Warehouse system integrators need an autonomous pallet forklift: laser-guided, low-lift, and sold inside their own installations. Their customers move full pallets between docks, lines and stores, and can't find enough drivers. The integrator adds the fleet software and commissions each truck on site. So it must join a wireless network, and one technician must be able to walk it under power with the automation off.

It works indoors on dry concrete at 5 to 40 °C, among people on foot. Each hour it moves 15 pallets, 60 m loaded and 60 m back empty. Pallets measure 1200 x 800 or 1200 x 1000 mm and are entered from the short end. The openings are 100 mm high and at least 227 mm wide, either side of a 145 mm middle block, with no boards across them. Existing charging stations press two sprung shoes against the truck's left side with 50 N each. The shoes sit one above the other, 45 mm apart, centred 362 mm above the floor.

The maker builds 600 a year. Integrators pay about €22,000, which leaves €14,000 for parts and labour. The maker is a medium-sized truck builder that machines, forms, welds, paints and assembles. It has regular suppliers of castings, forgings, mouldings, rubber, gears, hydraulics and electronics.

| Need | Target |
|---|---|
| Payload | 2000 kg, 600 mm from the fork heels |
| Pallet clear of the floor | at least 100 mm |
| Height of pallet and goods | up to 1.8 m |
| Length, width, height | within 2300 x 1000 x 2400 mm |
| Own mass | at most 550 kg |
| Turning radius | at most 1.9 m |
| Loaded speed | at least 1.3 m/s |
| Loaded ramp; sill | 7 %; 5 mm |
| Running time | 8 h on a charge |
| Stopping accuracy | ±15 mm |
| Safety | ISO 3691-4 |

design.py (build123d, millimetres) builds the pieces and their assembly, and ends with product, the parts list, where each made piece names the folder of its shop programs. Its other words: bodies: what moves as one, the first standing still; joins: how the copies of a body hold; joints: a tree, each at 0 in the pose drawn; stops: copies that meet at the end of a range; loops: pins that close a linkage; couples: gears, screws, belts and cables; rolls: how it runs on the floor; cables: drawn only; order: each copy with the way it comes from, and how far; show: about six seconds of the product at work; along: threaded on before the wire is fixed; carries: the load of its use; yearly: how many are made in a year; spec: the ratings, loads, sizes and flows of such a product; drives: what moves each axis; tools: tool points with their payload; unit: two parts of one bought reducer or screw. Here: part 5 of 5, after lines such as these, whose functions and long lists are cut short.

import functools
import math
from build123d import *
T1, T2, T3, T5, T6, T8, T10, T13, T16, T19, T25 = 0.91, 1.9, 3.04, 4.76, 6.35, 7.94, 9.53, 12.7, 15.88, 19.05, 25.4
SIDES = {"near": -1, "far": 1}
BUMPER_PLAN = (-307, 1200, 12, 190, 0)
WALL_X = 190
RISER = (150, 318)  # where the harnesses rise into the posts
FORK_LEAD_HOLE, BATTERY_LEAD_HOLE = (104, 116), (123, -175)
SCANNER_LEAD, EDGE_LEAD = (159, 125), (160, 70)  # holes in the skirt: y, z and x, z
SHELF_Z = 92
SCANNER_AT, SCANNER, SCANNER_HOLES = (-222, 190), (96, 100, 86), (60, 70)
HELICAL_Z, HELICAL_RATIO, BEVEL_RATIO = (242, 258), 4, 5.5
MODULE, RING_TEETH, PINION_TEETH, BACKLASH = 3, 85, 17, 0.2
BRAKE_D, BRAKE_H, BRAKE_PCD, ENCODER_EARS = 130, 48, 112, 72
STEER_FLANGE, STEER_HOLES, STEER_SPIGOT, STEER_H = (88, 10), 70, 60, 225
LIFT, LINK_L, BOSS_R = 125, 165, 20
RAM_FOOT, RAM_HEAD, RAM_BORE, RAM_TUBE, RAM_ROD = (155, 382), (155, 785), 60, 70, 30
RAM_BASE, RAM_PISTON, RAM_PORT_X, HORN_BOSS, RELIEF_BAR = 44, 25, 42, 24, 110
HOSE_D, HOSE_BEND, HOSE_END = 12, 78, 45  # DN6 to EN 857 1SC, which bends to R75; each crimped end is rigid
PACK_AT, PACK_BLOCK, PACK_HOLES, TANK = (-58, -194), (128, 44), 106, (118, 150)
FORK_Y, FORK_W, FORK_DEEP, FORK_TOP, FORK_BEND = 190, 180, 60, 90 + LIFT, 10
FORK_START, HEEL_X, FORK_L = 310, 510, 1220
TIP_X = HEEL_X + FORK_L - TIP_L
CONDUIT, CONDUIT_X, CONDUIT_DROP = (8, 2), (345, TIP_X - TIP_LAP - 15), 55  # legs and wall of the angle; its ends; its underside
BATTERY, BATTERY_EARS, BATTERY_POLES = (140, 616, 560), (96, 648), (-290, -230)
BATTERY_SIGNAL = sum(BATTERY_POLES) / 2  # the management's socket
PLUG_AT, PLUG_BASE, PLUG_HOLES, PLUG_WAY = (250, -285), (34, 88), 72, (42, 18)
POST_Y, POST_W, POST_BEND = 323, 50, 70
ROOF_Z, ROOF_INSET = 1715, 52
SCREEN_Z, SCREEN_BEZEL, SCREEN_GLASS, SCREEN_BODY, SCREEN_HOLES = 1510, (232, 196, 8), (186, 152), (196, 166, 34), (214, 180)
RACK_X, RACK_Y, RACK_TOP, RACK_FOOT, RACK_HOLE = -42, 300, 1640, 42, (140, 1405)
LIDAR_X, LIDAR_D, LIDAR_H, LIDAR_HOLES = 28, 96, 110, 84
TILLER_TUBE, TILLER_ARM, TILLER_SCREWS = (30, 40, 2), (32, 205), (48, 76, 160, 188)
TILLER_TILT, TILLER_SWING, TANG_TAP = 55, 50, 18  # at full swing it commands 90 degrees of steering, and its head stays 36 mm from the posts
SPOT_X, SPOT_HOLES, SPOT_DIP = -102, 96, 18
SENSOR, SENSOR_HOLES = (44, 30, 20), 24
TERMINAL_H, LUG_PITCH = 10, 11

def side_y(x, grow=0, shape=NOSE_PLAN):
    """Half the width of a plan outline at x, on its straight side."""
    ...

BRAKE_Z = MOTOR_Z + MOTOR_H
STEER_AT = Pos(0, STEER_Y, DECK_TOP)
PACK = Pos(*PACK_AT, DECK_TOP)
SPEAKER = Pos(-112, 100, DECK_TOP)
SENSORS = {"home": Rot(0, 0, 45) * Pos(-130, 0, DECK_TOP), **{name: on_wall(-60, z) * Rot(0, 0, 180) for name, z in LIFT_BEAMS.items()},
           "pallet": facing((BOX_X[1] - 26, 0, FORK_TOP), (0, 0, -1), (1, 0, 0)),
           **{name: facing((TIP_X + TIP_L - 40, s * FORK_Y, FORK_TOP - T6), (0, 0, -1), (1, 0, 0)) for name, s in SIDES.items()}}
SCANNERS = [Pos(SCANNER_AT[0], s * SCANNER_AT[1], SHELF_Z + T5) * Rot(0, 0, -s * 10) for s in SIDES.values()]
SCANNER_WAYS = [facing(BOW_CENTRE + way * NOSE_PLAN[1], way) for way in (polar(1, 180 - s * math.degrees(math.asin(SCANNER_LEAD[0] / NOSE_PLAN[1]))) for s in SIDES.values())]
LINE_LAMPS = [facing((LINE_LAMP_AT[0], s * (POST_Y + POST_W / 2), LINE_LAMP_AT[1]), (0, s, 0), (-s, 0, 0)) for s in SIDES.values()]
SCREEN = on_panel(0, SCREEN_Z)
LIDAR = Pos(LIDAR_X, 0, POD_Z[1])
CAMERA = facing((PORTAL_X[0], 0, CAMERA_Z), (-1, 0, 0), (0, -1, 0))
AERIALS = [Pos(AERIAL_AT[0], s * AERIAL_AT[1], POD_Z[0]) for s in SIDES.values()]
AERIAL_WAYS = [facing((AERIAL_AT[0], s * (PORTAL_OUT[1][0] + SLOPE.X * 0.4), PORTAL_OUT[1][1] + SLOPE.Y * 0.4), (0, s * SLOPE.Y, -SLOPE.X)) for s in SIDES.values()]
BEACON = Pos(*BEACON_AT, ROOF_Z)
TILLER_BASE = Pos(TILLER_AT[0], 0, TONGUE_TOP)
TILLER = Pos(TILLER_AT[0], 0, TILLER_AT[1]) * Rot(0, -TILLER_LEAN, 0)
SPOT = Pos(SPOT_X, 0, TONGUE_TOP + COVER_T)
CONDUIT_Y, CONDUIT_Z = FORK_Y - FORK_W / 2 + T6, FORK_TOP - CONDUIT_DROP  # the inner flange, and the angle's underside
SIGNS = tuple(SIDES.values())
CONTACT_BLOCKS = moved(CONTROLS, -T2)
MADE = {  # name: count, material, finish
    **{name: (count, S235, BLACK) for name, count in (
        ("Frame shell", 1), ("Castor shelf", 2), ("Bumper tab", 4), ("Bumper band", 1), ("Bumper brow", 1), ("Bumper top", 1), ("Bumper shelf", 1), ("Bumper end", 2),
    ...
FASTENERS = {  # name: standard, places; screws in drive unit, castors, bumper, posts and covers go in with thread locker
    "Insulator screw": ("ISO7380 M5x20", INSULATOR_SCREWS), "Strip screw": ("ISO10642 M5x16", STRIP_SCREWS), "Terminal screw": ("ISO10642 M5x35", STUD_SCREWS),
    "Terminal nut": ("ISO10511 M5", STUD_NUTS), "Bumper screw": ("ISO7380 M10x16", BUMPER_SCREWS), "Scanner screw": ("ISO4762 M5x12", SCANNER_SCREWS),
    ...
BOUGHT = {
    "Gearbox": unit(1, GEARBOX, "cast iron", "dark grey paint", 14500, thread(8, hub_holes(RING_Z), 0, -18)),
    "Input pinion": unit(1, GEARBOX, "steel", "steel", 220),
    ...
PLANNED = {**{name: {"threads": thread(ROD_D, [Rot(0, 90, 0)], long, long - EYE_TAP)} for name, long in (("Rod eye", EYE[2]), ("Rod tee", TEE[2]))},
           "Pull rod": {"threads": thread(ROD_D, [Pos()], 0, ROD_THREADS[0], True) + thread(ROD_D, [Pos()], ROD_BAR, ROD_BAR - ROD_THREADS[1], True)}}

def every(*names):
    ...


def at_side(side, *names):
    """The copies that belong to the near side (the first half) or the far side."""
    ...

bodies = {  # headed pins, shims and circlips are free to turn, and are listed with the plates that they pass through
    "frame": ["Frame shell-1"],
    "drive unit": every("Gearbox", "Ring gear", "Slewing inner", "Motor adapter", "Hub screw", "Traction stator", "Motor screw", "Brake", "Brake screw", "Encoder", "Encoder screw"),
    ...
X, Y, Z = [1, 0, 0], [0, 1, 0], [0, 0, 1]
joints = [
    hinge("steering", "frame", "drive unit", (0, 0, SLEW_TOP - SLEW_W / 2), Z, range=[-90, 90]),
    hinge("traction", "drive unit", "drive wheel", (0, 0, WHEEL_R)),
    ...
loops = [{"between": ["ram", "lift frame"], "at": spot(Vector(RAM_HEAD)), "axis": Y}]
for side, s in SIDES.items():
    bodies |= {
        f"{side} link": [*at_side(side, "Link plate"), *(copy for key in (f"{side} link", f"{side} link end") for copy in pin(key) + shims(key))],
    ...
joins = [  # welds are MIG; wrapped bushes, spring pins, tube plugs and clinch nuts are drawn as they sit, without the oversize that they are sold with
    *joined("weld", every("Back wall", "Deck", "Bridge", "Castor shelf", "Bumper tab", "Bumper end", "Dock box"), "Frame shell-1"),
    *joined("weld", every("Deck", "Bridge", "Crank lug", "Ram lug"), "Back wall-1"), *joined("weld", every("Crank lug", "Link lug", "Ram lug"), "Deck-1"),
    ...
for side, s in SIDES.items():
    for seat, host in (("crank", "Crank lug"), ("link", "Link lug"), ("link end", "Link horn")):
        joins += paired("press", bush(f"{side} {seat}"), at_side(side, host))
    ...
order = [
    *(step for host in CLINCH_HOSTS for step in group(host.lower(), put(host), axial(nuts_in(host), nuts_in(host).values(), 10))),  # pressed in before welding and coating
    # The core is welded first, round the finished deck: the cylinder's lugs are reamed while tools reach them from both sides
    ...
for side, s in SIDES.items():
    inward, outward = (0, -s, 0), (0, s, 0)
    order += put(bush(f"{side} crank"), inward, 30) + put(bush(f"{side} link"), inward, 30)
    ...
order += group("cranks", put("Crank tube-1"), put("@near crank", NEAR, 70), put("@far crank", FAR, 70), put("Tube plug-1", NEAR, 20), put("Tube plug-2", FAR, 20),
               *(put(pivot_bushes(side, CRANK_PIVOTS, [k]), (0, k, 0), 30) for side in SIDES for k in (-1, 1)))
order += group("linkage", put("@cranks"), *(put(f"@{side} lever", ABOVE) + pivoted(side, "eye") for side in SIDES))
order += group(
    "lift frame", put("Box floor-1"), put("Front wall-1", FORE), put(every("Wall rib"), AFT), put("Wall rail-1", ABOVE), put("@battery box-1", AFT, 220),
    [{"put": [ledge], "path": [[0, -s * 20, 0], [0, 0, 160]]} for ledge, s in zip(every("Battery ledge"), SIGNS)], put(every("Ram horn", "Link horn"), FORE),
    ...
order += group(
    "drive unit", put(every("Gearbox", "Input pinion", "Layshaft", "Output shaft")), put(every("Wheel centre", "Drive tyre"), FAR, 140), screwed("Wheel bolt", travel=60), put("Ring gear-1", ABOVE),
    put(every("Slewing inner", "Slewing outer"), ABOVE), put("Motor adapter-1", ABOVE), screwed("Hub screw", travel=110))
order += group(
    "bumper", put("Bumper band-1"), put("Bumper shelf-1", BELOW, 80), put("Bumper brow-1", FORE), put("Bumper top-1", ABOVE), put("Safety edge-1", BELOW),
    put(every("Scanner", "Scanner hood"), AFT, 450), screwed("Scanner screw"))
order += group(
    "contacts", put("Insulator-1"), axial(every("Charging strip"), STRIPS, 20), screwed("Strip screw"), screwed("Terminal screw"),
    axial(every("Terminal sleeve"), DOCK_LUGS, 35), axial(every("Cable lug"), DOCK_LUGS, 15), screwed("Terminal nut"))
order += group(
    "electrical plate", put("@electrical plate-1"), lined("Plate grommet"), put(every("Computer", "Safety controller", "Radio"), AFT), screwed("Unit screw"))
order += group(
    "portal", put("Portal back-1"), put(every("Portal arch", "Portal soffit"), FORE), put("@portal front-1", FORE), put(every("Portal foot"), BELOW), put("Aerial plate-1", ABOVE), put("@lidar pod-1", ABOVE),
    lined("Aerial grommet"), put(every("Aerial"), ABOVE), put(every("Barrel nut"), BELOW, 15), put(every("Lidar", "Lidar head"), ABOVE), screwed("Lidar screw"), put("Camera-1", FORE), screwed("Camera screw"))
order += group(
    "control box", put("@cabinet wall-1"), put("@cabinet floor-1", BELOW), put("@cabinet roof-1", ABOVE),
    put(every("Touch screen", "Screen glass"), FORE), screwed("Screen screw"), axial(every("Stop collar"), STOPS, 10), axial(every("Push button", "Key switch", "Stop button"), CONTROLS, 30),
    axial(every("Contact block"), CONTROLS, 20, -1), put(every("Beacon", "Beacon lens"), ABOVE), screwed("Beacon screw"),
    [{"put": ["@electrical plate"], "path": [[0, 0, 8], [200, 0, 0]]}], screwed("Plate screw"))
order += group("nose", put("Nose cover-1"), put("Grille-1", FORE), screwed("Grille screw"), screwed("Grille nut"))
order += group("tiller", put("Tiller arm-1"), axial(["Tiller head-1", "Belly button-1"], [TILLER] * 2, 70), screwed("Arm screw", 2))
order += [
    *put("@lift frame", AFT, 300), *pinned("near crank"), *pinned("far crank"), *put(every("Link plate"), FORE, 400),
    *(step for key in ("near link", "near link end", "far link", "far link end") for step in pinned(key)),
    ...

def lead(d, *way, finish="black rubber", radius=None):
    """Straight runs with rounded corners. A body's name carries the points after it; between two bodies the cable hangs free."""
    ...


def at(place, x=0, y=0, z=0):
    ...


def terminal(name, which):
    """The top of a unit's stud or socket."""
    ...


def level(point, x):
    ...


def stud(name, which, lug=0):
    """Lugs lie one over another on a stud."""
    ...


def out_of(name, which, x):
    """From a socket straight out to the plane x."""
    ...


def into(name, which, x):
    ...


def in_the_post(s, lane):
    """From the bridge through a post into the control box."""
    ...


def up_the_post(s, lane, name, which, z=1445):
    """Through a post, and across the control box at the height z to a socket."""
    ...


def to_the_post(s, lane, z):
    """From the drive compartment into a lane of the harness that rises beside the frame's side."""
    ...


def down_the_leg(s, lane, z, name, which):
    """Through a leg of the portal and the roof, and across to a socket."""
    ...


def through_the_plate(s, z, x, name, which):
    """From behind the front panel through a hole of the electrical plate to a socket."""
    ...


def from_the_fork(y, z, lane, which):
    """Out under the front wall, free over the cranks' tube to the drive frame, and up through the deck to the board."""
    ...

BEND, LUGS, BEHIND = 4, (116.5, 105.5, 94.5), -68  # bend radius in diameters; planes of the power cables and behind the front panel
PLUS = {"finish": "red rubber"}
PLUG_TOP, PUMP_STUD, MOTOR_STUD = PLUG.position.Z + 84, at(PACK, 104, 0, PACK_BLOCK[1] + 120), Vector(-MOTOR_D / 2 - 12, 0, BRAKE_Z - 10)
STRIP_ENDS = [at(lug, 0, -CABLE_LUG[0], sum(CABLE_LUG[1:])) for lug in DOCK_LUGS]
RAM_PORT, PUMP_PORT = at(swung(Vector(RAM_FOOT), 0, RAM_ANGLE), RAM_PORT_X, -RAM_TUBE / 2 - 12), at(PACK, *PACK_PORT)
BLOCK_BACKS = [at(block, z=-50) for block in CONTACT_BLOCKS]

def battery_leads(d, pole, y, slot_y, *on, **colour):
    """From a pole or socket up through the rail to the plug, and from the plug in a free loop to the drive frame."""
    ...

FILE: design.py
# Supply rails; the frame is on no pole
#   Battery rail, 24 V, 175 A main fuse, 35 mm2: line contactor A, and a fuse each for charge contactor (100 A, 16 mm2), converter (20 A, 6 mm2) and key (5 A, 1 mm2).
#   Key rail, 24 V, 5 A, from the key switch to the inverter, on to the steering drive and on to the converter's enable input. The key inputs feed the drives' logic and
#   precharge their capacitors before the line contactors close. With the key off, only the battery's own management is live.
#   Drive rail, 24 V, 175 A, behind line contactors A and B in series: traction inverter (120 A, 250 A peak, 35 mm2), and a fuse each for
#   pump (70 A; 80 A, 16 mm2) and steering drive (13 A, 40 A peak; 30 A, 6 mm2).
#   Logic rail, 24 V, 12.5 A at most, from the converter: I/O board, and by its harness the control box; 9 A with all loads on. Each pole has two 9 A contacts
#   and 3 mm2. The board's outputs (2 A) and sensors (0.5 A) have a fuse each. 3.3 V, 0.5 A on the board; 5 V for the encoder from the inverter.
# Drivers and inputs
#   Traction motor: inverter, three 25 mm2 phases. Its encoder has a lead to the inverter and one to the safety controller, in the loop over the steering axis.
#   Steering motor: steering drive. Its encoder has a lead to the drive and one to the safety controller. Inverter, steering drive, tiller, battery and computer share the CAN bus.
#   Its ends are the computer and the steering drive, whose terminators are switched on.
#   Pump motor: its own contactor. Pump and charge contactors, lowering valve, speaker and spot lamp: the board's five switched outputs.
#   Fork-tip, pallet, steering home, forks-up and forks-down sensors: six of the board's inputs. The last three are set to ignore what lies beyond 15 mm.
#   Battery: a five-core lead through the plug's auxiliary contacts to the board. On CAN it reports charge, current and temperature, and warns before it cuts off;
#   its permit contact feeds the charge contactor's coil. That contactor's mirror contact and the strips' voltage (a lead from each pole to an optocoupler, the plus with a 1 A line fuse) are the board's
#   other two inputs: it closes only on a charger's voltage, and if the strips stay live the truck stays at the dock and calls for service.
#   Screen, buttons, lidar, camera, beacon, line lamps and radio: the computer's sockets. There is no fan.
# Stop circuit
#   Stop buttons, safety edge, scanners and both encoders: two channels each on the safety controller. It switches the scanners' fields with speed and steering,
#   and holds the truck to 0.3 m/s forks first and in tight turns, where the scanners don't look.
#   Above 1.4 m/s it stops the truck on any floor, so that a loaded stop downhill stays within the scanners' field.
#   The key's two mode contacts, the tiller's position switch and its belly switch (through the arm and the base) have two channels each on it too. In automatic,
#   a tiller out of its upright rest stops the truck. In manual it mutes the scanners and holds the truck to 1.1 m/s; a tiller that is let go or pressed right down,
#   or the belly button, then takes torque off and lets the brake fall, whatever the computer does.
#   Its five outputs have a lead each: line contactor A, line contactor B, the inverter's safe torque off, the brake (1.3 A, both poles), and the plus of pump
#   coil and valve. Each contactor's lead brings its mirror contact back, so a welded one bars the next start, while the other still cuts the drive rail.
#   A scanner's stop brakes by the motor, then takes torque off and lets the brake fall; the contactors stay closed. A button, the edge or a fault drops all five.
# Plugs, most lugs and the ties that bundle the leads are not drawn
cables = [
    *battery_leads(10, BATTERY_POLES[0], PLUG_AT[1] - 11, BATTERY_LEAD_HOLE[1] - 12, stud("fuse", "in"), **PLUS),
    *battery_leads(10, BATTERY_POLES[1], PLUG_AT[1] + 11, BATTERY_LEAD_HOLE[1] + 12, (LUGS[0], BATTERY_LEAD_HOLE[1] + 12, 735), stud("inverter", "B-")),
    *battery_leads(5, BATTERY_SIGNAL, PLUG_AT[1], BATTERY_LEAD_HOLE[1], (BATTERY_LEAD_HOLE[0] - 2, BATTERY_LEAD_HOLE[1], 812), (76, BATTERY_LEAD_HOLE[1], 805), (72, -218, 700), *into("board", "battery", 88)),
    lead(10, stud("fuse", "out"), stud("line A", "in"), **PLUS),
    lead(10, stud("line A", "out"), stud("line B", "in"), **PLUS),
    lead(10, stud("line B", "out"), stud("drive fuses", "in"), **PLUS),
    lead(10, stud("drive fuses", "in", 1), (LUGS[1], 0, 690), stud("inverter", "B+"), **PLUS),
    lead(10, stud("fuse", "out", 1), (LUGS[1], -200, 791), stud("live fuses", "in", 1), **PLUS),
    lead(8, stud("drive fuses", "pump"), (LUGS[0], -125, 645), (80, PUMP_STUD.Y - 15, 615), level(PUMP_STUD + (0, -15, 0), 80), PUMP_STUD + (0, -15, 0), **PLUS),
    lead(8, stud("inverter", "B-", 1), (LUGS[1], PUMP_STUD.Y + 15, 735), level(PUMP_STUD + (0, 15, 0), LUGS[1]), PUMP_STUD + (0, 15, 0)),
    lead(8, *out_of("live fuses", "charge", 82), (82, -240, 690), (LUGS[2], -240, 560), (LUGS[0], -221, 490), stud("charge", "in"), **PLUS),
    lead(8, stud("charge", "out"), (LUGS[0], -189, STRIP_ENDS[0].Z), STRIP_ENDS[0], **PLUS),
    lead(8, stud("inverter", "B-", 2), (LUGS[2], PUMP_STUD.Y, 735), (LUGS[2], PUMP_STUD.Y, STRIP_ENDS[1].Z), (STRIP_ENDS[1].X, -260, STRIP_ENDS[1].Z), STRIP_ENDS[1]),
    lead(5, stud("drive fuses", "steering"), (LUGS[0], 60, 640), *into("steering", "B+", 114), **PLUS),
    lead(5, terminal("inverter", "B-") + (5, 7, 0), (127, 115, 735), (127, 115, 640), *into("steering", "B-", 114)),
    lead(5, stud("live fuses", "converter"), (LUGS[0], 0, 790), (127, 50, 770), (127, 50, 500), *into("converter", "B+", 108), **PLUS),
    lead(5, terminal("steering", "B-") + (4, 0, -6), (144, 140, 545), (140, 140, 470), terminal("converter", "B-") + (4, 0, 6)),
    lead(6, *out_of("converter", "out", 110), (110, -30, 416), (112, -72, 450), (112, -72, 560), *into("board", "supply", 116)),
    lead(4, stud("live fuses", "key"), (84, -119, 785), (84, -150, 806), (100, -270, 790), *to_the_post(-1, -15, 765), *in_the_post(-1, -15), (50, -200, 1400),
         (50, -RACK_HOLE[0] - 10, 1400), (BEHIND + 8, -RACK_HOLE[0] - 10, 1400), level(BLOCK_BACKS[6] - (0, 7, 0), BEHIND + 8), BLOCK_BACKS[6] - (0, 7, 0), **PLUS),
    lead(4, *out_of("inverter", "key", 104), (104, 250, 725), *to_the_post(1, -15, 725), *in_the_post(1, -15), (50, 200, 1400), (50, RACK_HOLE[0] - 10, 1400),
         (BEHIND, RACK_HOLE[0] - 10, 1400), (BEHIND, 100, 1450), level(BLOCK_BACKS[6] + (0, 7, 0), BEHIND), BLOCK_BACKS[6] + (0, 7, 0), **PLUS),
    lead(4, *out_of("inverter", "key", 94), *into("steering", "key", 94), **PLUS),
    lead(4, *out_of("steering", "key", 115), *into("converter", "enable", 115), **PLUS),
    *(lead(9, "drive unit", MOTOR_STUD + (0, y, 0), MOTOR_STUD + (0, y, 80), "frame", (20, y, 750), (x, y, 750), (x, 70, 750), *into("inverter", phase, x), finish="#d8701c rubber")
      for phase, x, y in (("U", 84, -22), ("V", 73, 0), ("W", 62, 22))),
    lead(4, "drive unit", (-48, 11, BRAKE_Z + BRAKE_H), (-48, 11, 690), "frame", (10, 40, 770), (30, 70, 770), (60, 250, 700), *to_the_post(1, 8, 680), *up_the_post(1, 8, "guard", "brake")),
    lead(4, "drive unit", (-20, 0, BRAKE_Z + BRAKE_H + 30), (-20, 0, 690), "frame", (10, 50, 735), (30, 90, 735), *into("inverter", "encoder", 50)),
    lead(4, "drive unit", (-12, 16, BRAKE_Z + BRAKE_H + 30), (-12, 16, 690), "frame", (5, 60, 720), (15, 90, 720), (60, 250, 660), *to_the_post(1, -9, 655), *up_the_post(1, -9, "guard", "speed")),
    lead(4, at(STEER_AT, 0, 30, STEER_H - 14), at(STEER_AT, 0, 60, STEER_H - 14), (60, 240, 630), *to_the_post(1, 12, 630), *up_the_post(1, 12, "guard", "angle")),
    lead(4, *out_of("inverter", "torque off", 90), (90, 250, 750), *to_the_post(1, 3, 750), *up_the_post(1, 3, "guard", "torque off")),
    lead(7, *out_of("steering", "motor", 115), at(STEER_AT, 75, 0, STEER_H - 50), at(STEER_AT, 49, 0, STEER_H - 50), finish="#d8701c rubber"),
    lead(4, *out_of("steering", "encoder", 115), at(STEER_AT, 55, 0, STEER_H - 14), at(STEER_AT, 30, 0, STEER_H - 14)),
    lead(4, *out_of("board", "drives", 104), (104, 30, 660), (90, 105, 660), *into("inverter", "bus", 100)),
    lead(4, *out_of("inverter", "next", 100), (100, 218, 690), *into("steering", "bus", 100)),
    lead(4, *out_of("line A", "coil and mirror", 104), (104, -270, 666), *to_the_post(-1, -5, 680), *up_the_post(-1, -5, "guard", "line A")),
    lead(4, terminal("line B", "coil and mirror") + (5, 0, -6), (127, -165, 630), (127, -270, 630), *to_the_post(-1, 0, 640), *up_the_post(-1, 0, "guard", "line B")),
    lead(4, *out_of("board", "charge coil", 127), terminal("charge", "coil and mirror") + (5, 0, 6)),
    lead(3, terminal("charge", "out") - (LUG_PITCH, 0, 0), stud("charge", "out", 2), *into("board", "strips", LUGS[2]), **PLUS),
    lead(3, *out_of("converter", "B-", 96), (96, -30, 475), (108, -200, 510), *into("board", "strips", 108)),
    lead(4, *out_of("board", "pump coil", 120), at(PACK, 78, 18, 244), at(PACK, 78, 18, PACK_BLOCK[1] + 150)),
    lead(4, *out_of("board", "valve", 140), at(PACK, 90, -28, 110), at(PACK, 90, -24, PACK_BLOCK[1] / 2 + 18)),
    lead(4, *out_of("board", "speaker", 135), (60, -118, 430), (-92, -118, 430), (-92, 100, 407), at(SPEAKER, z=56)),
    lead(4, *out_of("board", "home", 120), (40, -105, 440), at(SENSORS["home"], z=66), at(SENSORS["home"], z=SENSOR[2])),
    *(lead(4, *out_of("board", name, x), (x, y, z), at(SENSORS[name], z=WALL_X - x), at(SENSORS[name], z=SENSOR[2])) for name, x, y, z in (("down", 150, -60, 580), ("up", 126, -50, 680))),
    lead(4, *out_of("board", "spot", 146), (146, -128, 640), (146, -128, 716), (70, -128, 716), (70, -128, 812), (-60, -70, 812), (SPOT_X, 0, 812), at(SPOT, z=10)),
    lead(4, *out_of("board", "tiller", 146), (110, -100, 615), (78, -80, 765), at(TILLER_BASE, z=-75), at(TILLER_BASE, z=-50)),
    lead(4, at(TILLER_BASE, 0, 16, -50), at(TILLER_BASE, 0, 16, -75), (70, 250, 770), *to_the_post(1, 18, 770), *up_the_post(1, 18, "guard", "tiller")),
    lead(4, "tiller", at(TILLER, z=TILLER_SCREWS[1] + 14), at(TILLER, z=TILLER_SCREWS[2] - 14)),
    lead(4, "lift frame", at(SENSORS["pallet"], -SENSOR[0] / 2, 0, 10), (320, 0, FORK_TOP - 10), (280, -119, 198), *from_the_fork(-119, 455, 142, "pallet")),
    *(lead(4, "lift frame", at(SENSORS[side], -SENSOR[0] / 2, 0, 10), (TIP_X + 60, s * FORK_Y, 198),
           *((x, s * (CONDUIT_Y + 3), CONDUIT_Z + CONDUIT[1] + 2) for x in (CONDUIT_X[1] + 10, FORK_START)), (280, s * 112, 190), *from_the_fork(s * 112, z, lane, side))
      for (side, s), z, lane in zip(SIDES.items(), (440, 475), (142, 104))),
    lead(8, *out_of("board", "cab", 134), (164, -POST_Y, 622), *up_the_post(-1, 18, "computer", "harness", 1425)),
    lead(4, *out_of("board", "stops", 127), (125, -215, 616), (127, -270, 616), (136, -POST_Y, 606), *up_the_post(-1, -10, "guard", "relays")),
    *(lead(5, at(scanner, SCANNER[0] / 2, -s * 20, SCANNER_LEAD[1] - SHELF_Z - T5), at(way, z=-35), (-122, s * 165, 185), (-100, s * 290, 185), (RISER[0] - 4 + lane, s * POST_Y, 185),
           *up_the_post(s, lane, "guard", f"{side} scanner")) for (side, s), scanner, way, lane in zip(SIDES.items(), SCANNERS, SCANNER_WAYS, (5.5, -3))),
    lead(4, (EDGE_LEAD[0], -side_y(0, 0, BUMPER_PLAN), EDGE_LEAD[1]), (EDGE_LEAD[0], -POST_Y, EDGE_LEAD[1]), (157, -POST_Y, 300), *up_the_post(-1, 11, "guard", "edge")),
    *(lead(4, at(lamp), at(lamp, z=-20), (45, s * POST_Y, 1330), (45, s * POST_Y, 1420), (45, s * 150, 1440), *into("computer", f"{side} lamp", 45)) for (side, s), lamp in zip(SIDES.items(), LINE_LAMPS)),
    *(lead(4, a, level(a, BEHIND), level(b, BEHIND), b) for k in (0, 1, 3, 4) for a, b in [(BLOCK_BACKS[k] - (0, 0, 6), BLOCK_BACKS[k + 1] + (0, 0, 6))]),
    *(lead(4, back - (0, 0, 6), level(back - (0, 0, 6), BEHIND), *through_the_plate(s, RACK_HOLE[1], 101, "computer", f"{side} buttons")) for (side, s), back in zip(SIDES.items(), BLOCK_BACKS[2::3])),
    lead(4, BLOCK_BACKS[6], level(BLOCK_BACKS[6], BEHIND), *through_the_plate(-1, RACK_HOLE[1] + 12, 106, "guard", "mode")),
    *(lead(4, back, at(block, z=-70), (BEHIND + 10, s * 240, RACK_HOLE[1] - 12), *through_the_plate(s, RACK_HOLE[1] - 12, x, "guard", f"{side} stop"))
      for (side, s), back, block, x in zip(SIDES.items(), BLOCK_BACKS[7:], CONTACT_BLOCKS[7:], (90, 95))),
    lead(5, at(SCREEN, -54, 50, -SCREEN_BODY[2]), (BEHIND, 54, SCREEN_Z + 50), (BEHIND, 54, RACK_TOP + 12), (50, 54, RACK_TOP + 12), *into("computer", "screen", 50)),
    lead(4, at(BEACON), at(BEACON, z=-40), (46, -18, ROOF_Z - 40), *into("computer", "beacon", 46)),
    lead(5, *out_of("guard", "computer", 60), *into("computer", "guard", 60)),
    lead(5, *out_of("radio", "computer", 50), *into("computer", "radio", 50)),
    lead(6, at(LIDAR, 10), (LIDAR_X + 10, 0, 1840), *down_the_leg(1, -3, 1680, "computer", "lidar")),
    lead(5, at(CAMERA), at(CAMERA, z=-30), *down_the_leg(-1, -3, 1680, "computer", "camera")),
    *(lead(3, at(aerial, z=-14), at(aerial, z=-33), at(way, z=-20), *down_the_leg(s, 5, 1690, "radio", f"{side} aerial")) for (side, s), aerial, way in zip(SIDES.items(), AERIALS, AERIAL_WAYS)),
    lead(HOSE_D, PUMP_PORT, (RAM_PORT.X, PUMP_PORT.Y, RAM_PORT.Z), RAM_PORT - (0, HOSE_END, 0), "barrel", RAM_PORT - (0, HOSE_END - 10, 0), RAM_PORT, radius=HOSE_BEND),  # hydraulic hose
]

RAM_FORCE = round(RELIEF_BAR / 10 * math.pi * RAM_BORE**2 / 4, -2)

product = {
    "name": "Laser-guided low-lift pallet truck (AGV), 2000 kg",
    "yearly": 600,
    "pieces": {**{name: {"folder": name.lower().replace(" ", "_"), "material": material, "finish": finish, **PLANNED.get(name, {})} for name, (_, material, finish) in MADE.items()},
               **{name: entry for name, (_, entry) in BOUGHT.items()}, **{name: {"bought": standard} for name, (standard, _) in FASTENERS.items()}},
    "bodies": bodies,
    "joins": joins,
    "joints": joints,
    "loops": loops,
    "stops": [*({"joint": "lift", "at": end, "between": ["Cylinder rod-1", "Cylinder barrel-1"]} for end in (-LIFT, 0)),
              *({"joint": "tiller swing", "at": s * TILLER_SWING, "between": ["Tiller turret-1", "Tiller base-1"]} for s in SIGNS)],
    "couples": [
        {"follows": "steering pinion", "drive": "steering", "ratio": -RING_TEETH / PINION_TEETH, "between": ["Pinion-1", "Ring gear-1"]},
        {"follows": "layshaft", "drive": "traction", "ratio": BEVEL_RATIO, "between": ["Layshaft-1", "Output shaft-1"], "unit": True},
        {"follows": "traction rotor", "drive": "layshaft", "ratio": -HELICAL_RATIO, "between": ["Input pinion-1", "Layshaft-1"], "unit": True},
    ],
    "drives": [
        {"joint": "traction", "by": ["Traction stator-1", "Traction rotor-1"], "rated": 148, "peak": 300, "speed": 650, "brake": True},  # 7.1 N m x 22 x 0.95; 1.3 m/s; 280 N m take the full load up 8 %
        {"joint": "steering", "by": ["Steering gearmotor-1", "Steering shaft-1"], "rated": 105, "peak": 300, "speed": 90},  # 0.64 N m x 200 x 0.82
        {"joint": "lift", "by": ["Cylinder barrel-1", "Cylinder rod-1"], "rated": RAM_FORCE, "peak": RAM_FORCE, "speed": 35, "brake": True},  # with friction, the relief valve opens at about 2400 kg; the brake is the power pack's check valve
    ],
    "rolls": {"along": X, "driven_by": "traction", "wheels": [["traction", "Drive tyre-1"], *([f"{side} {joint}", *at_side(side, piece)] for side in SIDES for joint, piece in (("roller", "Roller tyre"), ("castor wheel", "Castor wheel")))]},
    "tools": [{"on": "Fork-1", "at": [HEEL_X + 600, 0, FORK_TOP], "payload_kg": 2000}],
    "carries": [{"on": every("Fork"), "newtons": 19620}],
    "cables": cables,
    "order": order,
    "show": [
        {"move": {"lift": -LIFT}, "seconds": 1.2},
        {"move": {"traction": 400}, "seconds": 1.3},
        {"move": {"lift": 0}, "seconds": 1.2},
        {"light": True, "seconds": 0.2},
        {"move": {"traction": 0}, "seconds": 1.3},
        {"move": {"steering": 90, "tiller swing": TILLER_SWING, "tiller tilt": 45}, "seconds": 0.7},
        {"move": {"steering": 0, "tiller swing": 0, "tiller tilt": 0}, "seconds": 0.7},
    ],
    "spec": {"size": [2067, 900, 2100], "grams": 480000, "volts": 24, "watts": 2500, "run_hours": 8},
}
